**Product:** floor-standing vertical spindle rotary surface grinder

**Who needs it and why**
- Plate shops, die makers and repair works that grind steel plates and rings flat, singly or in batches, without clamps on the ground face.

**Work**
- Plates up to 900 mm across, 280 mm high and 1,200 kg.
- Loaded by overhead crane, 850 to 1,050 mm above the floor. Wheel and wheel guard must stand clear of the largest plate.
- Steel removal 80 cm³/min; finished plates flat within 0.03 mm.

**Operation**
- Work speeds from 7 rpm or less to 30 rpm or more.
- Power downfeed covering 0.15 to 1.5 mm/min, in steps of 0.02 mm or finer, stopping by itself at a preset amount.
- Wheel raised or lowered through its full travel in under a minute.
- 120 l/min of coolant from at least 300 litres. Sludge leaves without stopping the machine.

**Must fit**
- Abrasive segments that customers stock: five to a ring, 508 mm outside, 420 mm inside, 127 mm high, limited to 22 m/s.
- Supply 460 V, three-phase, 60 Hz, 100 A.
- Floor space 3.7 x 2.1 m, cabinet shut.
- Floor load 10 t with coolant and the heaviest plate.

**Environment and safety**
- Daily two-shift use in spray and abrasive grit.
- ISO 16089 and IEC 60204-1. The guard stays locked until the wheel stands still.

**Business**
- 40 machines a year.
- Factory cost below $125,000.
- The maker is a machine-tool builder with heavy and light machining, grinding, gear cutting, heat treatment, fabrication, coil winding and painting. It buys castings, forgings, mouldings, extrusions, stampings, sintered parts and catalogue components.

## Design

**A ring over half a plate**

The stocked segments fix the wheel: 508 mm outside. If its rim reaches the middle of a turning table, it covers the whole face without cross travel. I put the spindle 285 mm from the table's axis, so the wheel sweeps from radius 31 to 539 mm. A steel chuck of 1,067 mm then leaves 83 mm round a 900 mm plate for blocking pieces. Its centre hole, 101.6 mm across, takes the spot that the wheel misses. With less than 280 mm between the axes, the wheel wouldn't reach the chuck's rim, and the chuck couldn't be ground flat in place. The price is a spot 62 mm across that stays unground in the middle of a solid plate.

For loading, either the column or the table must move. A column that backs off 500 mm lengthens a machine of about 3.3 m to 3.8 m, over the limit. So the table slides, over a tank that is needed there anyway. At full stroke the axes are 785 mm apart. The plate takes 450 and the wheel guard 284, which leaves 51 mm.

I size the cut at 4 kN of thrust and 1.7 kN of drag, both to be measured. At about 18 kJ/cm³, 80 cm³/min needs 24 kW, so I choose 30 kW. Eight poles at 60 Hz would run the rim at 24 m/s, too fast for the segments; ten give 720 rpm and 19 m/s. A belt from a faster motor would pull the spindle sideways, so the rotor sits on the spindle itself: 30,000 W / 75.4 rad/s = 398 N m. Two 7220 angular-contact bearings carry the nose. A sprung 6216 stands about 800 mm higher.

**Iron round a tank**

A separate tank would need a trough, and grinding sludge settles in troughs. The base is therefore the tank: one GJL-300 casting with 35 mm side walls, a ramp at the left end and a dry room under the column. A weldment would need many watertight seams and as much machining. The large castings are poured over foam patterns, which allow the undercut ledges and closed ribs, then stress-relieved and milled. The base's ways and the column's way are ground, and the carriage and head are scraped to them.

Coolant stands 195 mm deep over about 1.7 x 0.99 m of floor; with the ramp's wedge that makes some 380 litres. A bought pump rated at 150 l/min stands in a well behind. Eight angle-steel flights on two roller chains drag the sludge up the ramp, one every 26 s, and a brass shear pin protects the drive.

Ways at 600 mm and the chuck on top of its carriage put the work face at 953 mm. One way is flat and one a vee, 645 mm apart, so the table is guided once only. Table and plate weigh about 2.8 t. At a friction of 0.1, with the vee's share raised by 1.41, they need 3.3 kN. The traverse motor gives 200 N m / 0.052 m = 3.8 kN.

**Holding and turning the plate**

Clamps would stand in the wheel's way, so the chuck is magnetic: twelve ring coils in series, 130 turns each at 6.7 A and 110 V DC. They sit in turned grooves and are potted in epoxy against coolant.

The chuck runs on a bronze ring, 500 to 620 mm. Allowing 1 t for the chuck, the full load is about 26 kN, or 0.3 N/mm² on the grooved face. A rolling bearing of this size costs several times one turned ring, so the cost aim decides. The wheel presses 495 mm from the axis, outside the ring. Its tipping moment about the ring's edge is 4 kN x 0.185 m = 0.74 kN m, against 3.0 kN m from the empty chuck's weight.

Drag at that radius is 840 N m, and friction on the oiled ring, taken as 0.05 while the chuck turns, adds about 360. A 2.2 kW motor on an inverter, geared for 33 rpm, gives only 630 N m at every speed. Change gears raise the torque as the speed falls, so I use a standard motor and two sliding clusters: 5.9, 8.2, 11.7, 16.7, 23.3 and 33.3 rpm. The gears are hobbed from 16MnCr5 and case-hardened. The gearbox stays dry under the column; a bevel box on the table slides along its spline shaft. Mounting the gearbox on the table would add weight there and put its motor in the spray.

**Bringing the wheel down**

The head slides on a 510 mm wide way, on a Tr50 x 12 screw behind a 40:1 worm. One handwheel turn is 0.3 mm. A 60-tooth ratchet makes each tooth 0.005 mm, and the pawl takes three, 0.015 mm, at 7 to 135 strokes a minute: 0.105 to 2.03 mm/min. A settable dial trips a switch and counter, which end the feed. The head weighs about 1.2 t by estimate, three times the thrust, so the screw's backlash stays closed.

A 1,700 rpm brake motor on the same worm gives 510 mm/min. A tooth clutch lets go meanwhile, so the handwheel stands still.

Flatness depends on the spindle's tilt. The column stands on three M60 x 2 sleeves, the rear one 300 mm behind the front pair. One degree of turn there tilts it by 0.019 mm/m. Shims would mean lifting the column each time.

**Keeping water and fragments in**

A 4 mm sheet-steel hood travels with the table. A sliding door, fixed guards and a steel band round the wheel close the other sides; the top stays open. At 40 a year these are laser-cut, bent and welded, with no press tools except for the hood's rounded corner. A loose 2.7 kg segment at 17.5 m/s carries 410 J, which sets the guard test. The door's lock is spring-closed, and only the spindle brake's standstill contact feeds its release.

The dresser is a hand lever with star cutters; a powered one would add cost for an occasional job. The other motors, rolling bearings, chains, pump, valves and switchgear are catalogue parts.

**Order of assembly**

1. Level the base; fit the conveyor, traverse drive, pump and trays.
2. Build the table and chuck aside and lower them on.
3. Slide the gearbox in from the right.
4. Set the column, then the feed parts and the rear guard.
5. Build the head aside and lower it over the column's way.
6. Fit the hood, the other guards, door and cabinet, and wire them.
7. Align the column and grind the chuck in place.

**Check against the brief**

- Plate size: met. The chuck is 1,067 mm across and is laid out for 1,360 kg. A new wheel rises 330 mm above it, about 320 at the limit switch.
- Holding without clamps: not shown. The magnet's pull on the smallest and thinnest pieces has to be worked out against the wheel's drag, then measured.
- Loading height: met, 953 mm within 850 to 1,050.
- Crane loading: met for wheel and guard, with 51 mm clear, or 36 if the table stops at its switch. It's missed for the coolant pipes and valve levers: they reach up to 50 mm over the plate's edge, from 400 mm above the chuck, so a plate is lifted a little and then moved about 60 mm to the left. A slung plate can catch there, so pipes and levers must move to the front of the head, outside the plate's outline; the nozzle's aim and the hose's way past the plate have then to be worked out again.
- Removal, flatness and delivered coolant flow: to be tested. On solid plates flatness is missed in the middle, where the 62 mm spot stays unground, or one of 92 mm if the table stops at its switch. For these the table's inner stop needs a second place, 35 mm further in: with 250 mm between the axes the wheel reaches 4 mm past the centre and still out to 504 mm. The end switch must then trip within those 4 mm, not 15 mm early as now. The spline tube must be 35 mm longer, or its cap strikes the shaft; the rack needs another tooth, and the hood's lower edge must clear the ends of the ways. The spline cover would have to close from 141 to 106 mm, only 6 mm above its shortest length, so its room at the bulkhead has to be worked out first.
- Work speeds: met, 5.9 to 33.3 rpm for 7 to 30. Full drag at the rim belongs to the lower three; the upper three are for lighter cuts.
- Feed range, step and preset stop: met by the gearing, for 0.15 to 1.5 mm/min and 0.02 mm; stopping accuracy to be tested.
- Full head travel: met, 355 mm in 42 s of the 60 allowed.
- Tank: met, about 380 litres against 300. Sludge removal while grinding: to be tested.
- Segments: met, 19 m/s under their limit of 22.
- Supply: met in running, about 65 of 100 A with all motors on. The spindle motor starts direct on line, and its surge through the 80 A fuses is to be tested; if they don't carry it, a soft starter must go in.
- Floor space: met, about 3.3 x 1.9 m on 3.7 x 2.1 m.
- Floor load: met, 7.19 t with fluids plus 1.2 t of work, 8.4 t of 10. The four 50 kN wedges bear 21 kN each on average; the right pair, nearer column and head, bears more, and its share has to be worked out.
- Two shifts in spray and grit: wipers, seals and way oiling are drawn, but their life isn't shown; wear of the ways and thrust ring has to be worked out and tested.
- Safety standards: interlock and stop circuits are provided; fragment containment and conformity are to be tested. The door stays locked until standstill, but the table's buttons can still carry the hood away while the wheel turns, and the wheel can be started with the hood away. So the standstill contact must also release the traverse starter, and the table's inner end switch the spindle starter.
- Cost: not costed, so $125,000 isn't shown; castings, bought parts and hours have to be priced before release. The plain thrust ring, standard motors and hand dresser keep the cost down.

Two more weak spots remain. Nothing backs up the supply, so a mains failure takes away both the magnet's hold and the wheel's brake while the wheel still turns. A battery must keep the magnet fed until the wheel has run down by itself; that time has to be measured before the battery can be sized. And the head follows only 25 mm of wheel wear down to the bare chuck; after that the segments must be lowered onto packing.

I have yet to draw the inner table stop, the shifted pipes, the traverse interlock and the battery into the model below, and I won't release it for building until all four are in.

design.py (build123d, millimetres) builds the pieces and their assembly, and ends with product, the parts list, where each made piece names the folder of its shop programs. Its other words: bodies: what moves as one, the first standing still; joins: how the copies of a body hold; joints: a tree, each at 0 in the pose drawn; stops: copies that meet at the end of a range; loops: pins that close a linkage; couples: gears, screws, belts and cables; followers: pushed along until they touch; springs: their two ends; cables: drawn only; order: each copy with the way it comes from, and how far; show: about six seconds of the product at work; along: threaded on before the wire is fixed; carries: the load of its use; yearly: how many are made in a year; spec: the ratings, loads, sizes and flows of such a product; drives: what moves each axis; tools: tool points with their payload; fills: oil, gas, sand, potting or vacuum in a vessel, not drawn; tolerances: datums, sizes and fits that matter, by piece. Part 1 of 8:

FILE: design.py
"""Vertical spindle rotary surface grinder with a tank base and a sludge conveyor."""
from math import acos, asin, atan2, ceil, cos, degrees, hypot, pi, radians, sin, tan
from typing import NamedTuple

from build123d import *


# ---------------------------------------------------------------- sizes
# Base: x from its conveyor end, y from its front wall, z from the floor
LENGTH, WIDTH, WALL = 2880, 1060, 35
SOLE, TANK_FLOOR, LIP, RIM, DECK = 50, 110, 380, 645, 915
RAMP_TOP, RAMP_FOOT, BULKHEAD, BULKHEAD_T = 48, 620, 2340, 30  # the ramp runs parallel to the chains
APRON_X, APRON_Y, APRON_BACK, APRON_Z = 622, -40, 5, (560, 820)
DECK_BACK, DECK_BOSS = 1140, (120, 90)
MID = 620  # y of chuck, spindle and column
WAY_Z, WAY_START, WAY_END, FLAT_WAY, VEE_Y, VEE_DEPTH = 600, 935, 2270, (240, 360), 945, 40
PUMP_X, PUMP_Y, WELL_TOP, PUMP_OUTLET = 2090, 1190, 430, 50
VEE_BEAM, VEE_RIBS, END_OPENING, DRAIN_X, COOLANT_LEVEL = VEE_Y - 65, (1210, 1950), (370, 660), 1850, 305
GUTTER, CASE_LEDGE = (28, 25), (112, 150)
FLOOR_T, DECK_T, RIB_T, FILLET, CROSS_RIBS, DECK_RIBS = 28, 40, 24, 15, (900, 1300, 1700, 2100), (MID - 215, MID + 215)
SHEET = 3  # open edges of guards, covers, cabinet and large castings are dressed 0.3 by hand before painting, and drawn sharp

# Table and chuck
CHUCK_X, CHUCK_D, CHUCK_TOP, CHUCK_T, CHUCK_HOLE, CHUCK_RECESS = 1685, 1067, 953, 90, 101.6, 25  # run home, the wheel sweeps from the centre hole to past the rim
CHUCK_PLATE_T, CARRIER_T, CHUCK_SCREW_R = 20, 53, 508
CARRIER_Z = CHUCK_TOP - CHUCK_T - CHUCK_PLATE_T - CARRIER_T
POLE_PITCH, COIL_W, POLE_W, POLE_H, POLE_WEB = 36, 14, 8, 20, 2  # the web under each pole ring saturates, and keeps the coolant from the coil
COIL_RADII, COIL_H = [POLE_PITCH * k for k in range(2, 14)], CHUCK_T - POLE_H - POLE_WEB
COIL_TURNS, COIL_WIRE, COIL_AMPS = 130, 1.9, 6.7
RESIN_T, LEAD_Z, LEAD_Y, LEAD_BORE, CHUCK_SEAL = 1.5, (10, 14), 5, 25, (982, 5)
LEAD_WAY = (20, LEAD_Z[1] + RESIN_T)  # resin parts the leads from the channel's floor, so the coils seat in their grooves alone
SEAL_GROOVE, SLIP_RING_Z, SLEEVE_Z = (CHUCK_SEAL[0], CHUCK_SEAL[0] + 13, 4), (-128, -108), (-132, -70)
SLIP_RING_W, EARTH_RING, BRUSH_PAD, BRUSH_Z, BRUSH_PORT, BRUSH_ARM = 14, (58, -146), 350, 68, (38, 58), (287, 30, 10)
BOWL_R, PAN_FLOOR, PAN_LEVEL, PAN_PAD, BEVEL_SEAL = (345, 415), 126, 151, 422, (88, 2.3)
WAY_COVER_L, WAY_COVER_Y, WAY_COVER_DROP, WAY_COVER_T, TAIL_TOP = 506, (220, 390), 50, 2, 40
THRUST_D, THRUST_T, THRUST_GROOVES, OIL_R, OIL_ANGLE, OIL_HOLE = (500, 620), 18, 8, 285, 20, 6
CHUCK_SEATS = [(180, 135), (160, 134), (130, 122)]  # diameter and floor for the 6220 and its seal
RUNNER_X, RUNNER_H, GROOVE_X, GROOVE_W, CROSS_GROOVES, FELT_T = (-240, 555), 64, (-195, 510), 8, (-145, 55, 255, 455), 6
WAY_GROOVES = [(sum(FLAT_WAY) / 2 - MID, 2), (VEE_Y - MID - 22, -13), (VEE_Y - MID + 22, -13)]  # y and floor
SKIRT_R, SKIRT_H, SKIRT_DROP, SKIRT_SEAT = 565, 110, 8, 30
TABLE_STROKE, STOP_LUG, STOP_L = 500, (455, 505), 60
RING_MODULE, RING_TEETH, PINION_TEETH, RING_FACE, BEVEL_RATIO = 8, 94, 17, 50, 3
PINION_OFFSET = RING_MODULE * (RING_TEETH + PINION_TEETH) / 2
PINION_HUB, PINION_KEY, STUB_L, STUB_KEY = (80, 60), (50, 133, 100), 80, 70
RACK_MODULE, RACK_GAPS, RACK_X, RACK_Y, RACK_W, RACK_H, RACK_PAD = 4, 48, (-100, 600), 800, 40, 25, 20
TRAVERSE_X, TRAVERSE_TEETH = 1550, 26
TRAVERSE_R = RACK_MODULE * TRAVERSE_TEETH / 2
TRAVERSE_Z = WAY_Z - RACK_H - TRAVERSE_R
TRAVERSE_FACE = (RACK_Y - WIDTH - RACK_W / 2, RACK_Y - WIDTH + RACK_W / 2)
SPLINE_Z, SPLINE_L, BEVEL_NOSE, SPLINE_TUBE_L, SPLINE_COVER, COVER_SPIGOT = 535, 825, 80, 535, (80.4, 94), 10
CHUCK_EYE, PLUG_L = 24, 25

# Change gearbox: teeth of driver and driven, and where the layshaft's gear begins
GEAR_MODULE, GEAR_FACE, GEAR_STEP, BACKLASH = 3, 20, 22, 0.08  # backlash in modules
SHIFT, CLUSTER_SEAT = 2 * GEAR_STEP, 55.08
LOW, HIGH = (19, 81, 30), (40, 60, 96)
MIDDLE, FAST, SLOW = (24, 48, 130), (30, 42, 196), (19, 53, 262)
LAY_DROP = GEAR_MODULE * (LOW[0] + LOW[1]) / 2
INPUT_DROP = LAY_DROP + GEAR_MODULE * (FAST[0] + FAST[1]) / 2
CASE_X, CASE_Y, CASE_FLOOR, CASE_L, LID_T, MOTOR_SEAT = (-150, 150), (-335, 150), 25, 325, 25, 65
RANGE_ROD, SPEED_ROD, ROD_END, VENT_FLAT = (105, 105), (110, -170), 590, 7
RANGE_FORK, SPEED_FORK, FORK_T, FORK_PLAY = 80, 246, 10, 0.15
ROD_BOSSES, DETENT_Z, OIL_LEVEL = {RANGE_ROD: 76, SPEED_ROD: 125}, {RANGE_ROD: 62, SPEED_ROD: 110}, -130
BALL_D, BALL_AT, BALL_LIFT, PLUNGER = 8, 11.15, 2, (10, 36)  # from the rod's axis
LAY_GEARS = [z for _, _, z in (LOW, HIGH, MIDDLE, FAST, SLOW)]
OUTPUT_KEY, INPUT_KEY = (87, 110), (219, 180)  # middle and length
OUTPUT_SOCKET, INPUT_SOCKET, TRAVERSE_SOCKET = (-4, 3), (CASE_L + 8, CASE_L + 3), (-STUB_L - 2, -STUB_L - 10)  # ends of keyway and bore
CASE_SEATS = {0: (0, [(62, 7), (80, CASE_FLOOR)]), LAY_DROP: (8, [(44, 10), (52, CASE_FLOOR)]), INPUT_DROP: (9, [(40, 11), (47, CASE_FLOOR)])}
END_FLOAT = 0.5  # the bearings in the lid slide in their seats
LID_SEATS = {**{drop: [(52, 15 + END_FLOAT), (44, 18)] for drop in (0, LAY_DROP)}, INPUT_DROP: [(80, 18 + END_FLOAT), (56, 48), (62, MOTOR_SEAT - 4.5), (180, MOTOR_SEAT)]}  # IEC 112 B5

# Conveyor
HEAD_SHAFT, CONVEYOR_MOTOR = (44, 570), (297, 777)
DRAG_PITCH, DRAG_TEETH, CHAIN_Y, CAM_Y, FLIGHTS = 50.8, 14, (350, 710), (260, 800), 8
DRAG_R = round(DRAG_PITCH / 2 / sin(pi / DRAG_TEETH))
CHAIN_Z = TANK_FLOOR + 56
TAIL_SHAFT, SHOE_X, SHOE_R, SAG_X, SAG_R = (2045, CHAIN_Z + DRAG_R), 700, 300, 520, 250  # for 96 links
SHOE_RADII, SHOE_ANGLE, SHOE_ARC, SHOE_T, SHOE_BAR_D, SHOE_PLATE = (SHOE_R - 76, SHOE_R - 12), 257.5, 40, 25, 40, (130, 64, 10)
WIPER_PIVOT, WIPER_STOP, WIPER_FALL, WIPER_T, WIPER_PLAY = (-101, -48), (26, 86), 80, 10, 1  # the pivot from the head shaft; the stop from the pivot, by radius and angle
DRIVE_PITCH, DRIVE_TEETH, DRIVE_Y = 15.875, (15, 30), WIDTH + 25  # chain 50
HEAD_PLATE_T, UCF_SQUARE, GUARD_DEPTH, GUARD_RADII = 12, 111, 62, (118, 82)
GUARD_TAKE_UP = 8  # guard and motor slide outward to tighten the chain
TAIL_FLANGE, TAIL_HUB, TAIL_FLOOR, TAIL_SCREWS, TAKE_UP_BLOCK = (230, 70, 30), (66, 55), 7, 148, (30, 64, 40)
TAKE_UP, TAKEN_UP = 52, 22  # the whole travel is enough to drop a pair of links
ANGLE_T, DRAG_FACE, SHAFT_KEY, DRAG_SHAFT_D = 5, 14, 40, 49.92

# Column and feed
COLUMN_FACE, WAY_T, WAY_HALF, COLUMN_X, COLUMN_HALF = 2330, 45, 255, (2425, 2875), 285
COLUMN_FOOT, FOOT_TOP, PLINTH_TOP, COLUMN_TOP, COLUMN_WALL = 930, 1090, 1150, 2215, 20
SUPPORTS, SLEEVE_D, SLEEVE_L = [(2470, MID - 440), (2470, MID + 440), (2770, MID)], 60, 220
HANDWHEEL_X, HANDWHEEL_Z, HANDWHEEL_D, DIAL_TICKS = 2535, 1355, 300, 60
WORM_MODULE, WORM_D, WHEEL_TEETH, SCREW_D, SCREW_LEAD = 3, 40, 40, 50, 12
SCREW_X = HANDWHEEL_X - (WORM_D + WORM_MODULE * WHEEL_TEETH) / 2
SHELF_Z, RAPID_BOSS = HANDWHEEL_Z - 44, 10
WORM_BOSS, WORM_THREAD, WHEEL_BLANK, PAN_H, PAN_WALL = 108, 12, 130, 100, 18  # the bearings' outer faces, from the mesh
HEAD_UP, NUT_H, NUT_FLANGE, NUT_WELL = 220, 100, (110, 15), (72, 5)
NUT_Z = COLUMN_TOP - HEAD_UP - NUT_H
COUPLING_AT, RATCHET_AT, DIAL_AT, HANDWHEEL_AT = 77 - 2 * COLUMN_HALF - RAPID_BOSS, 41.5, 216, 304  # along the worm shaft
HUB_L, HUB_SEAT, SPOKE_Z, DIAL_FACE, DIAL_WEB, TICK_R, TICK = 54, 40, 40, 58, 50, 115, (16, 1.5, 0.5)
POINTER_R, POINTER_FOOT, POINTER_W, POINTER_T = 160, 64, 24, 6
CLUTCH_D, CLUTCH_Z, CLUTCH_HUB, FEED_KEY, TRIP_R = 70, (-110, -54, 8), 36, 40, 75  # the clutch's rear end, teeth and front
DRAG_SHOE, DRAG_SPRING, SPRING_D, SPRING_WIRE = (22, 20), (21.5, 32), 16, 2  # the spring's fitted and free length
WAY_FOOT, NECK_HALF, COLUMN_RIBS, PAN_X, PAN_HALF = PLINTH_TOP + 30, 205, (1700, 1960), SCREW_X + 118, 80
FEED_BOX_X, FEED_BOX_Y, FEED_BOX_DEPTH, KNOB_SEAT = (-110, 250), (-185, 195), 135, (121, 147)
WHEEL_FACE, RATCHET_R, RATCHET_T, SCREW_START = 24, 80, 16, 400
RATCHET_HOLE, RATCHET_HOLES = 6.5, (-32, 32)  # two screws hold the wheel down while its teeth are milled
RATCHET_TOOTH = [(71, 0, 2.1), (RATCHET_R, 0, 0), (RATCHET_R, 0.4, 0)]  # radius, angle and rounding of root, tip and the end of its land
CRANK_X, CRANK_R, CRANK_AT, ARM_AT, ARM_T, ARM_BUSH_L, PAWL_R, PAWL_LEAN = 160, 34, 15, 31.4, 10, 30, 106, -8
ARMATURE_END, FEED_SHAFT_D = ARM_AT + ARM_T - ARM_BUSH_L - 0.2, 19.98  # a sliding fit in the clutch
ARM_SWING = degrees(asin(CRANK_R / CRANK_X))  # to each side
FEED_PINS = {"coupling": COUPLING_AT - 13, "ratchet": RATCHET_AT + 28, "handwheel": HANDWHEEL_AT + 9}
WORM_KEY_AT, FEED_KEY_AT = CLUTCH_Z[1] - 30, CLUTCH_Z[1] + 30

# Head: heights above the floor
SPINDLE_X, WHEEL_D, WHEEL_BORE, WHEEL_H, WHEEL_Z, SEGMENTS = 1970, 508, 420, 127, 1063, 5
WHEEL_WEAR = 25  # head and dresser follow the wheel this far; then the segments are lowered onto packing
HEAD_DOWN = WHEEL_Z - CHUCK_TOP + WHEEL_WEAR
WHEEL_SPIGOT, SPIGOT_PLAY = 370, 0.1
TROUGH_R, TROUGH_Z, PORT_D, PORT_L = (128, 158, 170), (44, 60, 66), 12, 50  # inner wall, lip and outer wall; floor, lip and top
CHUTE_L, CHUTE_W, CHUTE_T, CHUTE_WAY, CHUTE_MOUTH = 52, 60, 11, (22, 8), 16
SEGMENT_ARC, HOLDER_ARC, PAD_ANGLE, HOLDER_T, HOLDER_H, WHEEL_RING_T = 54, 60, 19, 12, 72, 34
RING_Z = WHEEL_Z + WHEEL_H + HOLDER_T
NOSE_Z, BARREL_Z, BELT_Z, BARREL_TOP, SLIDE_TOP = 1292, 1392, (1560, 1915), 2155, 2120
NOSE_R, BARREL_R, BELT_R, SLIDE_HALF = 170, 268, 280, 300
SLIDE_X = COLUMN_FACE - SPINDLE_X
GIB_T, GIB_HEAD, SLIDE_RELIEF, SLIDE_GROOVE_Y, SLIDE_GROOVE_Z = (10, 17), (50, 62), 150, 230, (BARREL_Z + 40, SLIDE_TOP - 140)
LOWER_BEARING_Z, UPPER_BEARING_Z, FAN_Z, FAN_HUB, FAN_WASHER = 1302, 2120, 2190, 50, (80, 6)
CAP_NIP, SEAT_DRAW, KEEPER_T, EYE_COLLAR = 0.5, 2, 25, 42  # cap and locknut clamp the nose bearings before they can seat
AIR_DUCTS, DUCT_ARC, MOTOR_ROOM_R, OUTLET, FAN_SHROUD = [45 * k - 22.5 for k in range(7)], 28, 246, (176, 108), (424, 440, 60)
CORE_Z, CORE_H, STATOR_R, STATOR_BORE_R, AIR_GAP, SLOTS, STOP_NOTCH = 1640, 220, 220, 160, 0.8, 60, (12.4, 14)
CAGE_R, CAGE_BARS, CAGE_BAR_D, END_RING_T = 149, 46, 12, 20
AIR_HOOD_Z, CAP_R, CAP_H, DUCT_H, DUCT_ANGLE = 2175, 240, 125, 250, -42
DUCT_CORNERS = [(211, -470, 30), (680, -515, -15), (718, -795, 16), (866, -321, 16), (345, -285, -20)]  # centre and radius
SPINDLE_KEYS = [(90, RING_Z + 62, 63), (110, CORE_Z + CORE_H / 2, 160), (60, FAN_Z + 25, 40)]  # seat, middle, length
GUARD_R, BAND_Z, BAND_T, BAND_LIFT, STRAP_T = 280, (1072, 1245), 4, 40, 5
POCKET_X, POCKET_Z = (35, 355), (1700, 1865)
DRESSER_XY, DRESSER_Z, DRESSER_REACH, DRESSER_SWING, LEVER_ANGLE = (292, -275), 1008, 200, 135, -45
STOP_PIN_DEPTH, STOP_HOLE, STOP_HOLE_DEPTH = 12, 9.99, 14  # reamed undersize for an m6 dowel
LEVER_Z, LEVER_HUB, DRESSER_NUT = POCKET_Z[0] - DRESSER_Z, (46, 55), (56, 57)  # diameters and heights
DRESSER_D, DRESSER_BOSS, NUT_NECK, NUT_GROOVE = 50, (76, 150), (36, 16), (31, 4, 12.2)
STEM_D, STEM_THREAD, NUT_THREAD = 20, (LEVER_Z + 45, LEVER_Z + 138), 30  # M20x1.5
PARK_SLOT, PIN_SLOT = (5, 14, 10), 6.1  # the parking slot's width, length and floor
PIPE_X, RINSE_Y, FEED_Y, MANIFOLD_Z, CLIP_Z, CLIP_PAD = -322, -95, -215, 1857, (1582, 1925), -286
R38, R12, R34, R1, R114, R112, ENGAGE = 17.2, 21.3, 26.9, 33.7, 42.4, 48.3, 16  # pipes of 3/8 to 1 1/2 in, and their thread length
PIPE_PITCH = {R38: 1.337, R12: 1.814, R34: 1.814, R1: 2.309, R114: 2.309, R112: 2.309}
VALVE_PORTS = {R38: (10, 18), R34: (19, 31), R1: (24, 39)}  # bore and ball
PIPE_WALL, PIPE_BEND = 3.2, 100
RISER_X, RISER_Y, RISER_TOP, RISER_COUPLING_L, HOSE_COUPLING_L = 1680, 1475, 1990, 175, 245
UNION_L, STAY_T = 80, 6
WAND_ANGLE, WAND_Z, WAND_DROOP, WAND_SPAN, WAND_GRIP, HOSE_TAP = 197, 2235, 30, (-85, 185), (-60, 110), 42

# Hood, door and guards
HOOD_X, HOOD_Y, HOOD_TOP, HOOD_HEM, HOOD_R, HOOD_LIP, HOOD_L, HOOD_T = 900, (20, 1300), 1880, 893, 80, 140, 1150, 4
POST_X, POST_L, POST_DROP, POST_CLAMP_Z = (-60, -24), 590, 110, (975, 1440)
POST_SOCKETS, POST_SOCKET = (165, 305), (34, 36)
RAIL_X, RAIL_Y, RAIL_TOP, RAIL_T = (635, 2165), -135, 928, 6
DOOR_X, DOOR_Y, DOOR_Z, DOOR_W, DOOR_H, DOOR_STROKE = 1505, -95, 872, 680, 493, 590
ROLLER_X, ROLLER_R, DOOR_SHOE = (45, 440), 18, (100, 490)
GUIDE_X, GUIDE_Y, GUIDE_H, DOOR_NOTCH = 1000, DOOR_Y + SHEET + 1, 40, 23
LOCK, TONGUE, TONGUE_Z, LOCK_BRACKET_T = (40, 190, 40), (70, 15, 3), 75, 6
RAIL_SLOPE = [(RAIL_Y, RAIL_TOP - 58), (APRON_Y - 6, APRON_Z[1])]
FRONT_GUARD_X, FRONT_GUARD = (2030, 2385), [(50, 1405), (285, 1580)]
REAR_GUARD_Y = HOOD_Y[1] + 20
TRAY = [(WIDTH - WALL, 608), (WIDTH - WALL, 695), (1440, 845)]
TRAY_SLOPE = (TRAY[2][1] - TRAY[1][1]) / (TRAY[2][0] - TRAY[1][0])
DRIP_PLATE_T, BRACE_T, GUARD_LUG = 5, 6, (8, 25, 40)
FRONT_TRAY_Y, TRAY_END_Z = 115, (685, 748)
FRONT_TRAY_L, FRONT_TRAY = 1660, [(APRON_BACK, APRON_Z[1] - 2), (APRON_BACK, 785), (FRONT_TRAY_Y, 735), (FRONT_TRAY_Y, 700)]
INNER_GUARD_X, INNER_GUARD_H = (DOOR_X + DOOR_W - DOOR_STROKE - 32, FRONT_GUARD_X[0] - 3), 530  # the shut door overlaps it

# Controls
BUTTON_PITCH, BUTTON_BOX, CONTROL_FACE = (64, 72), (585, 152, 113), 78
CONTROL_PLATE, CONTROL_TURN = (126, 192, 2), 135
CABINET_W, CABINET_H, CABINET_D, CABINET_T = 660, 1500, 290, 2
CABINET_X, CABINET_Y, CABINET_Z = 2760, 1330, 1200  # the middle of its back, far enough off to draw the rapid motor
CABINET_LIP, DOOR_DEPTH, HINGE_LEAF, PANEL_T, PANEL_GAP, SEAL_SQUEEZE = 22, 20, 25, 5, 2.5, 4
CABLE_HOLES, ROOF_HOLES, CABLE_HOLE_Z = [40 * k for k in (*range(-6, -2), *range(7))], (-190, 190), 60
CORD_HOLES, RAIL_LENGTHS, RAIL_H, DUCT = (2, 5, 6, 7), (570, 180), 7.5, (70, 450, 60)

ADD, CUT, KEEP = Mode.ADD, Mode.SUBTRACT, Mode.INTERSECT
UP, DOWN, LEFT, RIGHT, FORE, AFT = (0, 0, 1), (0, 0, -1), (-1, 0, 0), (1, 0, 0), (0, -1, 0), (0, 1, 0)


# ---------------------------------------------------------------- places
def front(x, y, z):
    """A frame on a face that looks to the front: z out of the face, y up. Likewise rear, left, right and under."""
    return Location(Plane((x, y, z), RIGHT, FORE))


def rear(x, y, z):
    return Location(Plane((x, y, z), LEFT, AFT))


def left(x, y, z):
    return Location(Plane((x, y, z), FORE, LEFT))


def right(x, y, z):
    return Location(Plane((x, y, z), AFT, RIGHT))


def under(x, y, z):
    return Location(Plane((x, y, z), RIGHT, DOWN))


def along(way, origin=(0, 0, 0)):
    return Location(Plane(origin, z_dir=way))


def lift(z):
    return Pos(0, 0, z)


def spin(angle):
    return Location((0, 0, 0), UP, angle)


def radial(r, angle, z):
    return spin(angle) * right(r, 0, z)


def polar(r, angle):
    return r * cos(radians(angle)), r * sin(radians(angle))


def circle(r, count, start=0):
    return [polar(r, start + 360 * k / count) for k in range(count)]


def across(size):
    return -size / 2, size / 2


def grid(us, vs):
    return [(u, v) for u in us for v in vs]


def on(frame, points):
    return [frame * Pos(u, v) for u, v in points]


def stacked(frame, heights):
    return [frame * lift(z) for z in heights]


def within(frame, places):
    return [frame.inverse() * at for at in places]


def tank_walls(points, inset=WALL):
    """Frames at (x, z) on both side walls of the tank, looking inward."""
    return [rear(x, inset, z) for x, z in points] + [front(x, WIDTH - inset, z) for x, z in points]


def tank_sides(points, inset):
    """The same, looking outward."""
    return [front(x, inset, z) for x, z in points] + [rear(x, WIDTH - inset, z) for x, z in points]


def chain_path(wheels, offset=0):
    """The closed line anticlockwise round wheels (x, y, r); a negative r bends it the other way."""
    wheels = [(Vector(x, y), r + offset) for x, y, r in wheels]
    normals = []
    for (a, ra), (b, rb) in zip(wheels, wheels[1:] + wheels[:1]):
        normals.append(degrees(atan2(b.Y - a.Y, b.X - a.X) - acos((ra - rb) / (b - a).length)))
    edges = []
    for k, (centre, r) in enumerate(wheels):
        come, go, (after, r_after) = normals[k - 1], normals[k], wheels[(k + 1) % len(wheels)]
        wrap = (go - come) % 360 if r > 0 else -((come - go) % 360)
        edges.append(Edge.make_three_point_arc(*(centre + polar(r, come + wrap * f) for f in (0, 0.5, 1))))
        edges.append(Edge.make_line(centre + polar(r, go), after + polar(r_after, go)))
    return Wire(edges)


def chain_pins(wheels, pitch):
    """A frame at each pin, x along the chain and y into the loop."""
    path = chain_path(wheels)
    links = 2 * round(path.length / pitch / 2)
    return [Location(Plane(path @ (k / links), path % (k / links), UP)) for k in range(links)]


def on_slope(line, t, y):
    """The height at y of the top of a sheet that lies on a sloping line."""
    (y0, z0), (y1, z1) = line
    slope = (z1 - z0) / (y1 - y0)
    return z0 + (y - y0) * slope + t * hypot(1, slope)


def pitch_radius(pitch, teeth):
    return round(pitch / 2 / sin(pi / teeth))


FLOOR = Location()
WEDGES = [Pos(2470, 10), Pos(2470, WIDTH - 10) * spin(180), Pos(110, 110) * spin(180), Pos(110, WIDTH - 10) * spin(180)]
APRON_COVER, END_COVER = front(1295, APRON_Y, 752), right(LENGTH, MID, 460)
STOP_BRACKET = Pos(420, 0, RIM)
TABLE_STOPS = [rear(CHUCK_X + x, FLAT_WAY[1], WAY_Z - 42) for x in (STOP_LUG[0] - TABLE_STROKE - STOP_L / 2, STOP_LUG[1] + STOP_L / 2)]
TRAVERSE = rear(TRAVERSE_X, WIDTH, TRAVERSE_Z)
PUMP = Pos(PUMP_X, PUMP_Y, WELL_TOP)
RISER_UNION, RISER_STAY = PUMP * left(-110, 0, PUMP_OUTLET), Pos(RISER_X, RISER_Y, HOOD_TOP - 130)
DRIP_PLATE, REAR_TRAY, APRON_END = Pos(595, 0), Pos(828, 0), Pos(APRON_X, 0)
TABLE_SWITCHES = [rear(CHUCK_X + sum(STOP_LUG) / 2 + x, FLAT_WAY[1], WAY_Z - 83) for x in (-TABLE_STROKE - 10, 10)]  # they trip 15 before the stops
DRAIN, STRAINER = rear(DRAIN_X, WIDTH, TANK_FLOOR + 18), front(PUMP_X, WIDTH - WALL, 186)
TANK_GLASS, RISER_COUPLING = rear(DRAIN_X, WIDTH, COOLANT_LEVEL), Pos(RISER_X, RISER_Y, RISER_TOP)

CONVEYOR, TAIL = front(HEAD_SHAFT[0], WIDTH / 2, HEAD_SHAFT[1]), front(TAIL_SHAFT[0], WIDTH / 2, TAIL_SHAFT[1])
SPROCKET_AT, CAM_AT = [WIDTH / 2 - y for y in CHAIN_Y], [WIDTH / 2 - y for y in CAM_Y]
HEAD_SHAFT_KEYS, SHEAR_PIN = [*SPROCKET_AT, *CAM_AT], CONVEYOR * radial(-40, 45, WIDTH / 2 - DRIVE_Y - 19)
HUB_SCREW, CAM_SCREW = radial(25 + 16, 90, 21), radial(25 + 16, 135, 0)
DRAG_WHEELS = [(*HEAD_SHAFT, DRAG_R), (SHOE_X, CHAIN_Z + SHOE_R, SHOE_R), (*TAIL_SHAFT, DRAG_R), (SAG_X, CHAIN_Z + 2 * DRAG_R + SAG_R, -SAG_R)]
DRAG_PINS = chain_pins(DRAG_WHEELS, DRAG_PITCH)
FLIGHT_PINS = [DRAG_PINS[9 + k * len(DRAG_PINS) // FLIGHTS] for k in range(FLIGHTS)]
FLIGHT_PLACES = [front(0, WIDTH / 2, 0) * pin * front(0, -18, 0) for pin in FLIGHT_PINS]
UCF_HOLES = grid(*((c - UCF_SQUARE / 2, c + UCF_SQUARE / 2) for c in HEAD_SHAFT))
FLANGE_BEARINGS = tank_walls([HEAD_SHAFT], WALL + HEAD_PLATE_T)
HEAD_PLATES = [front(HEAD_SHAFT[0], y, HEAD_SHAFT[1]) for y in (WALL + HEAD_PLATE_T, WIDTH - WALL)]
WIPER_X, WIPER_Z = (a + b for a, b in zip(HEAD_SHAFT, WIPER_PIVOT))
WIPER_ARMS = [front(WIPER_X, y, WIPER_Z) for y in (WALL - WIPER_PLAY, WIDTH - WALL + WIPER_PLAY + WIPER_T)]
WIPER_STUDS, WIPER_STOPS = (tank_sides([(WIPER_X + u, WIPER_Z + v)], WALL) for u, v in ((0, 0), polar(*WIPER_STOP)))
WIPER_TIP, WIPER_LEAN = (-130, 562), -10
WIPER = Pos(WIPER_TIP[0], WIDTH / 2, WIPER_TIP[1]) * Rot(0, WIPER_LEAN - 90, 0)
SHOES = [front(SHOE_X, y + SHOE_T / 2, CHAIN_Z + SHOE_R) * spin(SHOE_ANGLE) for y in CHAIN_Y]
SHOE_BAR = (SHOES[0] * Pos(sum(SHOE_RADII) / 2, 0)).position
SHOE_PLATES = tank_walls([(SHOE_BAR.X, SHOE_BAR.Z)])
TAIL_BEARINGS, TAKE_UP_X = tank_walls([TAIL_SHAFT]), TAIL_SHAFT[0] - TAIL_FLANGE[0] / 2 - TAKEN_UP - TAKE_UP_BLOCK[0]
TAKE_UP_BLOCKS = tank_walls([(TAKE_UP_X + TAKE_UP_BLOCK[0] / 2, TAIL_SHAFT[1])])
TAKE_UP_SCREWS = [left(TAKE_UP_X, y, TAIL_SHAFT[1]) for y in (WALL + 22, WIDTH - WALL - 22)]
RETURN_GUIDES = tank_walls([(1220, CHAIN_Z + 2 * DRAG_R + 17)])
CHAIN_GUARD = rear(HEAD_SHAFT[0], WIDTH, HEAD_SHAFT[1])
DRIVE_CENTRE = (HEAD_SHAFT[0] - CONVEYOR_MOTOR[0], CONVEYOR_MOTOR[1] - HEAD_SHAFT[1])
CONVEYOR_DRIVE = CHAIN_GUARD * Pos(*DRIVE_CENTRE, GUARD_DEPTH + 10) * spin(180)
DRIVE_PLANE = CHAIN_GUARD * lift(DRIVE_Y - WIDTH)
GUARD_WHEELS = [(0, 0, GUARD_RADII[0]), (*DRIVE_CENTRE, GUARD_RADII[1])]
GUARD_BOSSES = [(101, 37), (-19, -106), (-112, 194), (-213, 71)]

TABLE, CARRIER, CHUCK = (Pos(CHUCK_X, MID, z) for z in (WAY_Z, CARRIER_Z, CHUCK_TOP - CHUCK_T))
BEVEL_BOX = TABLE * Pos(PINION_OFFSET, 0)
SPLINE_TUBE, SPLINE_NOSE = left(CHUCK_X + PINION_OFFSET - BEVEL_NOSE + ENGAGE, MID, SPLINE_Z), right(CHUCK_X + PINION_OFFSET + BEVEL_NOSE - COVER_SPIGOT, MID, SPLINE_Z)
CHUCK_CENTRE = CHUCK * lift(CHUCK_T - CHUCK_RECESS)
RACK = under(TRAVERSE_X, RACK_Y, WAY_Z)
BRUSH_COVER, BRUSH_HOLDER = TABLE * left(-BRUSH_PAD, 0, BRUSH_Z), CARRIER * Pos(BRUSH_ARM[0] - BRUSH_PAD, 0, EARTH_RING[1] + BRUSH_ARM[2])
BRUSH_GLAND = BRUSH_COVER * Pos(0, 12, 6)
PAN_PORTS = [TABLE * left(-PAN_PAD, -22, PAN_LEVEL), TABLE * left(-PAN_PAD, 22, PAN_LEVEL + 10), TABLE * right(PINION_OFFSET + 104, 0, 55)]  # level, filling and drain
WAY_COVER = Pos(CHUCK_X + RUNNER_X[0] - WAY_COVER_L / 2 - 0.5, MID, WAY_Z + TAIL_TOP)
THRUST_RING = CARRIER * lift(-THRUST_T) * spin(-OIL_ANGLE)
FLAT_WIPERS, VEE_WIPERS = ([left(CHUCK_X + RUNNER_X[0], y, WAY_Z), right(CHUCK_X + RUNNER_X[1], y, WAY_Z)] for y in (sum(FLAT_WAY) / 2, VEE_Y))
OIL_POINTS = [*(TABLE * left(RUNNER_X[0], y, RUNNER_H - 15) for y, _ in WAY_GROOVES), TABLE * left(-BRUSH_PAD, polar(OIL_R, OIL_ANGLE)[1], 75)]
CARRIAGE_EYES = [Pos(CHUCK_X + RUNNER_X[1] - 50, y, WAY_Z + RUNNER_H) for y in (sum(FLAT_WAY) / 2, VEE_Y)]
LEAD_HOLES = [CARRIER * radial(0, 180 * k, z + SLIP_RING_W / 2) for k, z in enumerate(SLIP_RING_Z)]
OUTPUT = right(BULKHEAD + BULKHEAD_T, MID, SPLINE_Z)
LAY, INPUT, GEAR_LID = OUTPUT * Pos(0, -LAY_DROP), OUTPUT * Pos(0, -INPUT_DROP), OUTPUT * lift(CASE_L)
CHUCK_MOTOR = INPUT * lift(CASE_L + MOTOR_SEAT)
DETENTS = [OUTPUT * right(*rod, z) for rod, z in DETENT_Z.items()]
FORK_PINS = [OUTPUT * Pos(*rod) * radial(0, angle, z + FORK_T / 2) for rod, angle, z in ((RANGE_ROD, 135, RANGE_FORK), (SPEED_ROD, 0, SPEED_FORK))]
GEAR_DRAIN, CASE_EYE = OUTPUT * front(0, CASE_Y[0] - 4, CASE_L - 45), OUTPUT * rear(0, CASE_Y[1] + 18, CASE_L - 120)
FILLER, SIGHT_GLASS = on(GEAR_LID * lift(LID_T + 3), [(-95, 100), (-95, OIL_LEVEL)])

COLUMN = Pos(0, MID)
COLUMN_COVER, COLUMN_CAP = right(COLUMN_X[1], MID, 1420), Pos(SCREW_X, MID, COLUMN_TOP)
FEED = front(HANDWHEEL_X, MID - COLUMN_HALF, HANDWHEEL_Z)
FEED_SCREW, FEED_NUT = Pos(SCREW_X, MID, SHELF_Z), Pos(SCREW_X, MID, NUT_Z)
SCREW_OILER, POINTER = COLUMN_CAP * Pos(NUT_WELL[0] / 2 - 5, 0, 20), FEED * Pos(POINTER_R, 0, FEED_BOX_DEPTH)
RAPID_MOTOR = rear(HANDWHEEL_X, MID + COLUMN_HALF + RAPID_BOSS, HANDWHEEL_Z)
FEED_KNOBS = [(-78, 152), (200, 152)]
FEED_SWITCH, FEED_RHEOSTAT = on(FEED * lift(KNOB_SEAT[1]), FEED_KNOBS)
FEED_MOTOR = FEED * Pos(CRANK_X, 0)
FEED_CRANK, PAWL_ARM = FEED_MOTOR * spin(-90 - ARM_SWING) * lift(CRANK_AT), FEED * spin(-ARM_SWING) * lift(ARM_AT)
PAWL = PAWL_ARM * spin(PAWL_LEAN) * Pos(0, PAWL_R, ARM_T)
PAWL_LIFTER = PAWL * Pos(32, 7, -ARM_AT - ARM_T - COLUMN_WALL)
DRAG_PIN, SIZE_SWITCH, DIAL = FEED * Pos(-64, 0), FEED * Pos(TRIP_R, 0, DIAL_AT - 1), FEED * lift(DIAL_AT)
DIAL_CLAMP, WORM = DIAL * radial(20, 0, DIAL_FACE + 15), FEED * lift(-COLUMN_HALF)
WORM_SEATS = [WORM * lift(WORM_BOSS), WORM * under(0, 0, -WORM_BOSS)]
WORM_COVER = Pos(PAN_X + PAN_WALL, MID, SHELF_Z + PAN_H)
HEAD_SWITCHES = [left(COLUMN_X[0], MID - WAY_HALF + 15, BARREL_Z + z) * spin(90) for z in (10 - HEAD_DOWN, HEAD_UP - 10)]
HANDWHEEL = FEED * lift(HANDWHEEL_AT)
COLUMN_EYES = [Pos(2600, MID + y, COLUMN_TOP) for y in (-170, 170)]
COLUMN_ENTRIES = [FEED * Pos(150, 130), rear(2760, MID + COLUMN_HALF, 1250)]

HEAD = Pos(SPINDLE_X, MID)
KEEPERS = [HEAD * right(SLIDE_X + WAY_T, side * WAY_HALF, (BARREL_Z + SLIDE_TOP) / 2) * spin(90 - 90 * side) for side in (1, -1)]
GIB = HEAD * Pos(SLIDE_X, WAY_HALF, SLIDE_TOP)
GIB_STUD = GIB * Pos(WAY_T / 2, 36)
SLIDE_WIPER = HEAD * under(SLIDE_X, 0, BARREL_Z)
NIPPLES = [HEAD * front(SLIDE_X - 18, -SLIDE_HALF, SLIDE_GROOVE_Z[1] - 20), HEAD * rear(SLIDE_X - 18, SLIDE_HALF + 12, SLIDE_GROOVE_Z[1] - 20),
           HEAD * radial(NOSE_R, 90, LOWER_BEARING_Z + 73)]
AIR_OUTLETS, HEAD_GLAND = [HEAD * radial(BARREL_R + 4, a, 1484) for a in (88, 134)], HEAD * radial(BARREL_R + 6, 90, 2000)
HEAD_EYES, BEARING_COVER = on(HEAD * lift(BARREL_TOP), [polar(245, a) for a in (-65, 65)]), HEAD * lift(BARREL_TOP + 5)
COOLANT_PORTS = [spin(36 * k + 18) * along((-10, 0, TROUGH_Z[0]), (TROUGH_R[2] + 4, 0, 0)) for k in range(10)]
MOUTH = [Vector(x, y, DUCT_H / 2) for x, y, _ in DUCT_CORNERS[2:4]]
INTAKE = Location(Plane((MOUTH[0] + MOUTH[1]) / 2, MOUTH[1] - MOUTH[0], (MOUTH[1] - MOUTH[0]).cross(Vector(UP)))) * lift(DUCT_CORNERS[2][2])
AIR_HOOD_LUGS = [polar(249, a) for a in (40, 135, 226)]
HOLDERS = [HEAD * lift(RING_Z) * spin(360 * k / SEGMENTS) for k in range(SEGMENTS)]
PADS = [at * radial(WHEEL_BORE / 2 - 6, a, -52) * Rot(0, 180, 0) for at in HOLDERS for a in (-PAD_ANGLE, PAD_ANGLE)]
DRESSER = HEAD * Pos(*DRESSER_XY, DRESSER_Z)
DRESSER_STOPS = [DRESSER * lift(LEVER_Z) * spin(LEVER_ANGLE + turn) * Pos(*at) for turn, at in ((-DRESSER_SWING, (55, -12)), (0, (32, 12)))]
CUTTER = DRESSER * front(0, -DRESSER_REACH, WHEEL_Z - DRESSER_Z - 20.1)
DRESSER_LEVER, DRESSER_DETENT = DRESSER * lift(LEVER_Z), DRESSER * front(0, 0, LEVER_Z - 60)
DRESSER_NUT_AT = DRESSER_LEVER * lift(LEVER_HUB[1])
PLUNGERS = {"range ball": DETENTS[0], "speed ball": DETENTS[1], "dresser ball": DRESSER_DETENT * lift(4.2)}
FAN_END = HEAD * lift(FAN_Z + FAN_HUB)
DRESSER_HANDLE, DRESSER_PINS = DRESSER_LEVER * radial(LEVER_HUB[0] / 2, LEVER_ANGLE, 38), (12.5, LEVER_Z + 12)
LEDGE = HEAD * radial(BELT_R + 4, 236, 1622) * spin(-23)
BAFFLE = HEAD * left(-262, 165, 1625)
WAND_CLIP = HEAD * radial(CAP_R + 3, WAND_ANGLE, WAND_Z) * spin(90 - WAND_DROOP)
WAND, PIPE_CLIPS = WAND_CLIP * front(0, 0, CLIP_PAD - PIPE_X), [HEAD * left(CLIP_PAD, 0, z) for z in CLIP_Z]
TOP_ELBOW, CLIP_HOLES = HEAD * Pos(PIPE_X, FEED_Y, MANIFOLD_Z), grid((29, -29), (0,))
FEED_ELBOW, INLET = Vector(PIPE_X, FEED_Y, 1283), Vector(0, -196, 1342)
INLET_WAY = (INLET - FEED_ELBOW).normalized()
CHUTE = HEAD * Pos(INLET.X, INLET.Y, NOSE_Z - 10) * spin(90)
VALVES = {"Nozzle": (R1, 80, 0, 1741), "Rinse": (R38, 60, RINSE_Y, 1743), "Wheel": (R34, 70, FEED_Y, 1620)}  # pipe, length, y, z
VALVE_AT = {name: HEAD * Pos(PIPE_X, y, z) for name, (_, _, y, z) in VALVES.items()}
LEVER_AT = {name: at * left(-VALVES[name][0] / 2 - 20, 0, 0) for name, at in VALVE_AT.items()}
VALVE_OUT = {name: z - length / 2 + ENGAGE for name, (_, length, _, z) in VALVES.items()}
NOZZLE_Z, UNION_Z, HOSE_END = 1190, FEED_ELBOW.Z + 122, Vector(SPINDLE_X + PIPE_X, MID, MANIFOLD_Z + 24 + HOSE_COUPLING_L)
PIPES = {"Nozzle pipe": (R1, VALVE_OUT["Nozzle"] - NOZZLE_Z - 26), "Down pipe": (R34, VALVE_OUT["Wheel"] - UNION_Z - 20),
         "Inlet pipe": (R34, (INLET - FEED_ELBOW).length - 48), "Spline tube": (R112, SPLINE_TUBE_L)}

HOOD, REAR_GUARD = Pos(HOOD_X, 0), Pos(COLUMN_X[0], 0)
GUARD_BRACE = Pos(FRONT_GUARD_X[1], FRONT_GUARD[0][0], DECK)
GUARD_LUGS = [Pos(1560, y, on_slope(TRAY[1:], SHEET, y)) for y in (REAR_GUARD_Y - 1 - GUARD_LUG[1], REAR_GUARD_Y + SHEET + 1)]
CORNER_AXIS = along((-1, 1, 1))
LUBRICATOR, JUNCTION_BOX, OIL_FILTER = left(HOOD_X, 855, 1420), left(HOOD_X, 640, 1278), left(HOOD_X, MID, 660)
CORD_CLIP, CORD_EYE = left(HOOD_X, 580, 1028) * spin(14), front(-17, 0, 8)
STAY_CLIP = RISER_STAY * Pos(0, -95, STAY_T) * spin(90)
POST_CLAMPS = [front(HOOD_X + 20, HOOD_Y[0] - 6, z) for z in POST_CLAMP_Z]
POSTS = [POST_CLAMPS[0] * rear(x, -POST_DROP, 22) for x in POST_X]
RAIL, DOOR = Pos(RAIL_X[0], 0), Pos(DOOR_X, DOOR_Y, DOOR_Z)
ROLLERS = [front(DOOR_X + x, DOOR_Y, RAIL_TOP + ROLLER_R) for x in ROLLER_X]
DOOR_SWITCH = rear(DOOR_X - DOOR_STROKE + 30, RAIL_Y + RAIL_T, RAIL_TOP - 26)  # the shut door covers its face
DOOR_LOCK = front(INNER_GUARD_X[0] + 27, APRON_BACK - SHEET, 1150)
DOOR_TONGUE = Pos((DOOR_LOCK * Pos(DOOR_STROKE, TONGUE_Z - TONGUE[2] / 2, LOCK[2] / 2)).position)  # under its tip
DOOR_STOPS = [Pos(DOOR_X + x, RAIL_Y + RAIL_T, DOOR_Z + 16) for x in (DOOR_SHOE[0] - DOOR_STROKE - 20, DOOR_SHOE[1])]

STATION = front(1822, APRON_Y - 12, 736)
BUTTON_PLATE = STATION * Pos(88, 0, BUTTON_BOX[2])
BUTTONS = grid([BUTTON_PITCH[0] * (k - 2.5) for k in range(6)], (-BUTTON_PITCH[1] / 2, BUTTON_PITCH[1] / 2))
*PUSH_BUTTONS, STOP_BUTTON = on(BUTTON_PLATE * lift(SHEET), BUTTONS)
SELECTOR, LIMIT_SWITCH, OUTLET_BOX, CONDUIT_TEE = front(1103, 0, 500), front(1362, 0, 458), front(2590, APRON_Y, 605), front(1365, 0, 338)
OIL_CUP, SWITCH_ENTRY = right(LENGTH, -10, 410), LIMIT_SWITCH * Pos(0, 27)
METER = front(2492, MID - COLUMN_HALF - 18, 1715)
CONTROL = front(2688, MID - COLUMN_HALF, 1738)
CONTROL_KNOB = CONTROL * Pos(0, 42, CONTROL_FACE)
COUNTER = right(COLUMN_X[1], MID - 170, 1800)
CABINET = rear(CABINET_X, CABINET_Y, CABINET_Z)
CABINET_POSTS, CABINET_STAYS = grid((-50, 270), (-680, -360)), grid((-20, 270), (600,))
POST_SEATS, STAY_SEATS = on(CABINET * lift(DECK_BACK - CABINET_Y), CABINET_POSTS), on(CABINET * lift(MID + COLUMN_HALF - CABINET_Y), CABINET_STAYS)
PANEL, CABINET_DOOR = CABINET * lift(CABINET_T + PANEL_GAP + PANEL_T), CABINET * under(0, 0, CABINET_D + DOOR_DEPTH)
HINGES = on(CABINET * lift(CABINET_D), grid((-CABINET_W / 2 - HINGE_LEAF,), (-550, 550)))
LATCH, MAIN_SWITCH = CABINET * Pos(CABINET_W / 2 - 55, -30, CABINET_D + DOOR_DEPTH), CABINET * left(-CABINET_W / 2, 450, 50)
EMERGENCY_STOP = CABINET * left(-CABINET_W / 2, 250, 200)
FLOOR_GLANDS = [CABINET * front(u, -CABINET_H / 2, CABLE_HOLE_Z) for u in CABLE_HOLES]
ROOF_GLANDS = [CABINET * rear(u, CABINET_H / 2, CABLE_HOLE_Z) for u in ROOF_HOLES]
LONG_RAILS, SHORT_RAILS, WIRING_DUCT = on(PANEL, grid((0,), (150, -520))), on(PANEL, grid((-155, 155), (-360,))), PANEL * Pos(0, -215)
EARTH_LUGS = [PANEL * Pos(275, -600), rear(2690, DECK_BACK, 620), CABINET_DOOR * Pos(-270, 600, CABINET_T), BUTTON_PLATE * under(0, 0, 0) * spin(90)]
SWITCHGEAR = {  # width, height, depth, places on the panel
    "Isolator": (110, 130, 110, [(-190, 450)]),
    "Fuse block": (150, 130, 80, [(0, 450)]),
    "Spindle starter": (130, 220, 150, [(190, 450)]),
    "Current transformer": (70, 60, 50, [(190, 640)]),
    "Spindle brake": (100, 90, 120, [(65, 635)]),
    "Transformer": (180, 160, 150, [(-160, -120)]),
    "Rectifier": (200, 180, 130, [(160, -120)]),
}
RAIL_GEAR = {  # the same, on the rails
    "Motor starter": (70, 150, 120, [(100 * k, 150) for k in range(-2, 3)]),
    "Clutch relay": (22, 90, 100, [(252, 150)]),
    "Terminal strip": (520, 50, 50, [(0, -520)]),
    "Transformer breaker": (36, 85, 70, [(-208, -360)]),
    "Control breaker": (36, 85, 70, [(-168, -360)]),
    "Safety relay": (45, 100, 110, [(-120, -360)]),
    "Current relay": (45, 90, 70, [(112, -360)]),
    "Feed controller": (70, 100, 110, [(185, -360)]),
}
POLES = {"Isolator": 3, "Fuse block": 3, "Spindle starter": 3, "Rectifier": 4, "Motor starter": 3, "Terminal strip": 64, "Control breaker": 2, "Safety relay": 6,
         "Current relay": 4, "Feed controller": 5, "Transformer breaker": 2, "Current transformer": 2, "Spindle brake": 4, "Clutch relay": 3}


# ---------------------------------------------------------------- standard parts
class Screws(NamedTuple):
    """A set of screws. Each place lies on the tapped face, z toward the head; grip is what the screw passes through, sunk its counterbore."""
    standard: str
    d: int
    length: int
    grip: float
    places: list
    sunk: float = 0

    @property
    def depth(self):
        """Of the thread in the tapped piece."""
        return ceil(self.length - self.grip + 1.5 * PITCH[self.d])


class Dowels(NamedTuple):
    """A set of ISO 2338 pins. Each place lies in the joint, z toward the piece that they pass through; they stand in it by grip."""
    d: int
    length: int
    grip: float
    places: list


HEX, CAP, SET = "ISO4017", "ISO4762", "ISO4026"
CLEARANCE = {4: 4.5, 5: 5.5, 6: 6.6, 8: 9, 10: 11, 12: 13.5, 14: 16, 16: 17.5, 30: 33}

PITCH = {4: 0.7, 5: 0.8, 6: 1, 8: 1.25, 10: 1.5, 12: 1.75, 14: 2, 16: 2, 20: 1.5, 24: 3, 30: 3.5, **PIPE_PITCH}  # 20 is a gland's
TAP_DRILL = {4: 3.3, 5: 4.2, 6: 5, 8: 6.8, 10: 8.5, 12: 10.2, 14: 12, 16: 14, 20: 18.5, 24: 21, 30: 26.5, R12: 19.5, R34: 25, R1: 31.5}
HEX_HEAD = {6: (10, 4), 8: (13, 5.3), 10: (16, 6.4), 12: (18, 7.5), 14: (21, 8.8), 16: (24, 10), 30: (46, 18.7)}  # across flats, height
CAP_HEAD = {4: (7, 3), 5: (8.5, 4), 6: (10, 5), 8: (13, 6), 10: (16, 8), 12: (18, 10), 16: (24, 14)}  # diameter, key
KEYS = {20: (6, 6, 3.5), 24: (8, 7, 4), 25: (8, 7, 4), 28: (8, 7, 4), 30: (8, 7, 4), 35: (10, 8, 5), 40: (12, 8, 5), 50: (14, 9, 5.5), 60: (18, 11, 7), 90: (25, 14, 9), 110: (28, 16, 10)}  # DIN 6885
BEARINGS = {"6204": (20, 47, 14), "6205": (25, 52, 15), "6208": (40, 80, 18), "6216": (80, 140, 26), "6220": (100, 180, 34), "7220": (100, 180, 34), "7305": (25, 62, 17)}

SCREWS = {
    "Apron cover screw": Screws(CAP, 6, 16, 4, on(APRON_COVER, grid((-115, 115), (0,))), 6),
    "Apron screw": Screws(HEX, 12, 16, 0, on(front(0, APRON_Y, 0), [(675, 658), (925, 658), (1375, 592)])),  # in spare mounting holes
    "End cover screw": Screws(HEX, 8, 16, SHEET, on(END_COVER, grid((-205, 205), (-320, 0, 320)))),
    "Stop bracket screw": Screws(CAP, 16, 80, 50, on(STOP_BRACKET, [(45, WALL / 2)])),
    "Table stop screw": Screws(CAP, 12, 60, 40, [p for at in TABLE_STOPS for p in on(at, [(-14, -14), (14, 14)])]),
    "Rail screw": Screws(HEX, 8, 20, RAIL_T, on(RAIL * lift(APRON_Z[1]), [(65 + 350 * k, -14) for k in range(5)])),
    "Tray screw": Screws(HEX, 8, 16, SHEET, [front(900 + 340 * k, WIDTH - WALL, 626) for k in range(5)]),
    "Front tray screw": Screws(HEX, 8, 16, SHEET, [APRON_END * rear(FRONT_TRAY_L / 2 + 340 * k, APRON_BACK, APRON_Z[1] - 16) for k in range(-2, 3)]),
    "Drip plate screw": Screws(HEX, 8, 20, DRIP_PLATE_T, [front(x, WIDTH - WALL, 626) for x in (635, 785)]),
    "Front guard screw": Screws(HEX, 8, 20, SHEET, on(lift(DECK), [(2312, 15), (2365, 15)])),
    "Brace screw": Screws(HEX, 8, 20, BRACE_T, on(GUARD_BRACE, grid((-30,), (22, 72)))),
    "Rear guard screw": Screws(HEX, 8, 16, SHEET, [left(COLUMN_X[0], MID + COLUMN_HALF - 15, z) for z in (1220, 1500, 1780)]),
    "Traverse motor screw": Screws(HEX, 8, 20, 10, on(TRAVERSE, circle(70, 4, 45))),
    "Pump screw": Screws(HEX, 10, 30, 14, on(PUMP, circle(105, 4, 45))),
    "Head plate screw": Screws(HEX, 12, 30, HEAD_PLATE_T, tank_walls([(205, 590), (205, 420), (150, 420)])),
    "Flange bearing bolt": Screws(HEX, 14, 45, HEAD_PLATE_T + 16, tank_sides(UCF_HOLES, WALL + HEAD_PLATE_T + 16)),
    "Tail bearing screw": Screws(HEX, 12, 50, TAIL_FLANGE[2], tank_walls([(TAIL_SHAFT[0] + TAKE_UP / 2 - TAKEN_UP + x, TAIL_SHAFT[1]) for x in across(TAIL_SCREWS)])),
    "Tension block screw": Screws(CAP, 8, 55, TAKE_UP_BLOCK[2], [p for at in TAKE_UP_BLOCKS for p in on(at, grid((0,), (-21, 21)))]),
    "Tension screw": Screws(HEX, 12, 100, 100 - TAKEN_UP - TAKE_UP_BLOCK[0], TAKE_UP_SCREWS),
    "Strainer screw": Screws(CAP, 6, 12, 2, on(STRAINER, grid((-133, 133), (0,)))),
    "Table switch screw": Screws(CAP, 5, 12, 4, [p for at in TABLE_SWITCHES for p in on(at, grid((-21, 21), (0,)))]),
    "Flat wiper screw": Screws(CAP, 6, 20, FELT_T + 2, [p for at in FLAT_WIPERS for p in on(at, grid((-40, 40), (17,)))]),
    "Vee wiper screw": Screws(CAP, 6, 20, FELT_T + 2, [p for at in VEE_WIPERS for p in on(at, grid((-40, 40), (17,)))]),
    "Return guide screw": Screws(HEX, 8, 20, 5, [p for at in RETURN_GUIDES for p in on(at, grid((-600, 0, 600), (-24,)))]),
    "Shoe screw": Screws(HEX, 10, 25, SHOE_PLATE[2], [p for at in SHOE_PLATES for p in on(at, grid((-46, 46), (0,)))]),
    "Insert screw": Screws(SET, 8, 8, 0, [at * radial(25 + 8, 90, 47) for at in FLANGE_BEARINGS]),
    "Head sprocket screw": Screws(SET, 10, 16, 0, [CONVEYOR * lift(z) * HUB_SCREW for z in SPROCKET_AT]),
    "Tail sprocket screw": Screws(SET, 10, 16, 0, [TAIL * lift(z) * HUB_SCREW for z in SPROCKET_AT]),
    "Cam screw": Screws(SET, 10, 16, 0, [CONVEYOR * lift(z) * CAM_SCREW for z in CAM_AT]),
    "Flight screw": Screws(HEX, 6, 12, ANGLE_T, [p for at in FLIGHT_PLACES for p in on(at, grid((0,), SPROCKET_AT))]),
    "Wiper stop screw": Screws(CAP, 8, 20, 0, WIPER_STOPS),
    "Wiper blade screw": Screws(HEX, 8, 16, 6, on(WIPER * lift(10), grid((-10,), (-400, -135, 135, 400)))),
    "Chain guard screw": Screws(HEX, 10, 30, 12, on(CHAIN_GUARD, [(-200, -60), (-320, -60), (-320, 45)])),
    "Guard lid screw": Screws(CAP, 8, 25, 10, on(CHAIN_GUARD * lift(GUARD_DEPTH), GUARD_BOSSES)),
    "Conveyor motor screw": Screws(HEX, 8, 20, 10, on(CONVEYOR_DRIVE, circle(70, 4, 45))),
    "Rack screw": Screws(CAP, 12, 40, 20, on(RACK, grid((-80, 580), (0,)))),
    "Bevel box screw": Screws(HEX, 12, 30, 14, on(BEVEL_BOX * under(0, 0, 0), grid((-50, 50), (-85, 85)))),
    "Brush cover screw": Screws(CAP, 6, 16, 6, on(BRUSH_COVER, grid((-30, 30), (-22, 22)))),
    "Way cover screw": Screws(CAP, 6, 12, WAY_COVER_T, on(WAY_COVER, grid((-125, 0, 125), across(2 * WAY_COVER_Y[0] + 22)))),
    "Brush holder screw": Screws(CAP, 5, 10, 5, on(BRUSH_HOLDER, grid((-39, -21), (0,)))),
    "Ring gear screw": Screws(CAP, 12, 60, RING_FACE - 13, on(CARRIER * under(0, 0, 0), circle(345, 8)), 13),
    "Chuck screw": Screws(CAP, 12, 60, CARRIER_T + CHUCK_PLATE_T - 31, on(CHUCK * under(0, 0, 0), circle(CHUCK_SCREW_R, 8, 22.5)), 31),
    "Gear case screw": Screws(CAP, 12, 40, 20, on(OUTPUT, grid((-164, 164), (-280, -90, 100)))),
    "Gear lid screw": Screws(CAP, 8, 40, LID_T - 1, on(GEAR_LID, grid((-141, 141), (-290, -160, -30, 100))), 1),
    "Chuck motor screw": Screws(HEX, 12, 30, 12, on(CHUCK_MOTOR, circle(107.5, 4, 45))),
    "Column bolt": Screws(HEX, 30, 280, SLEEVE_L, on(lift(DECK), SUPPORTS)),
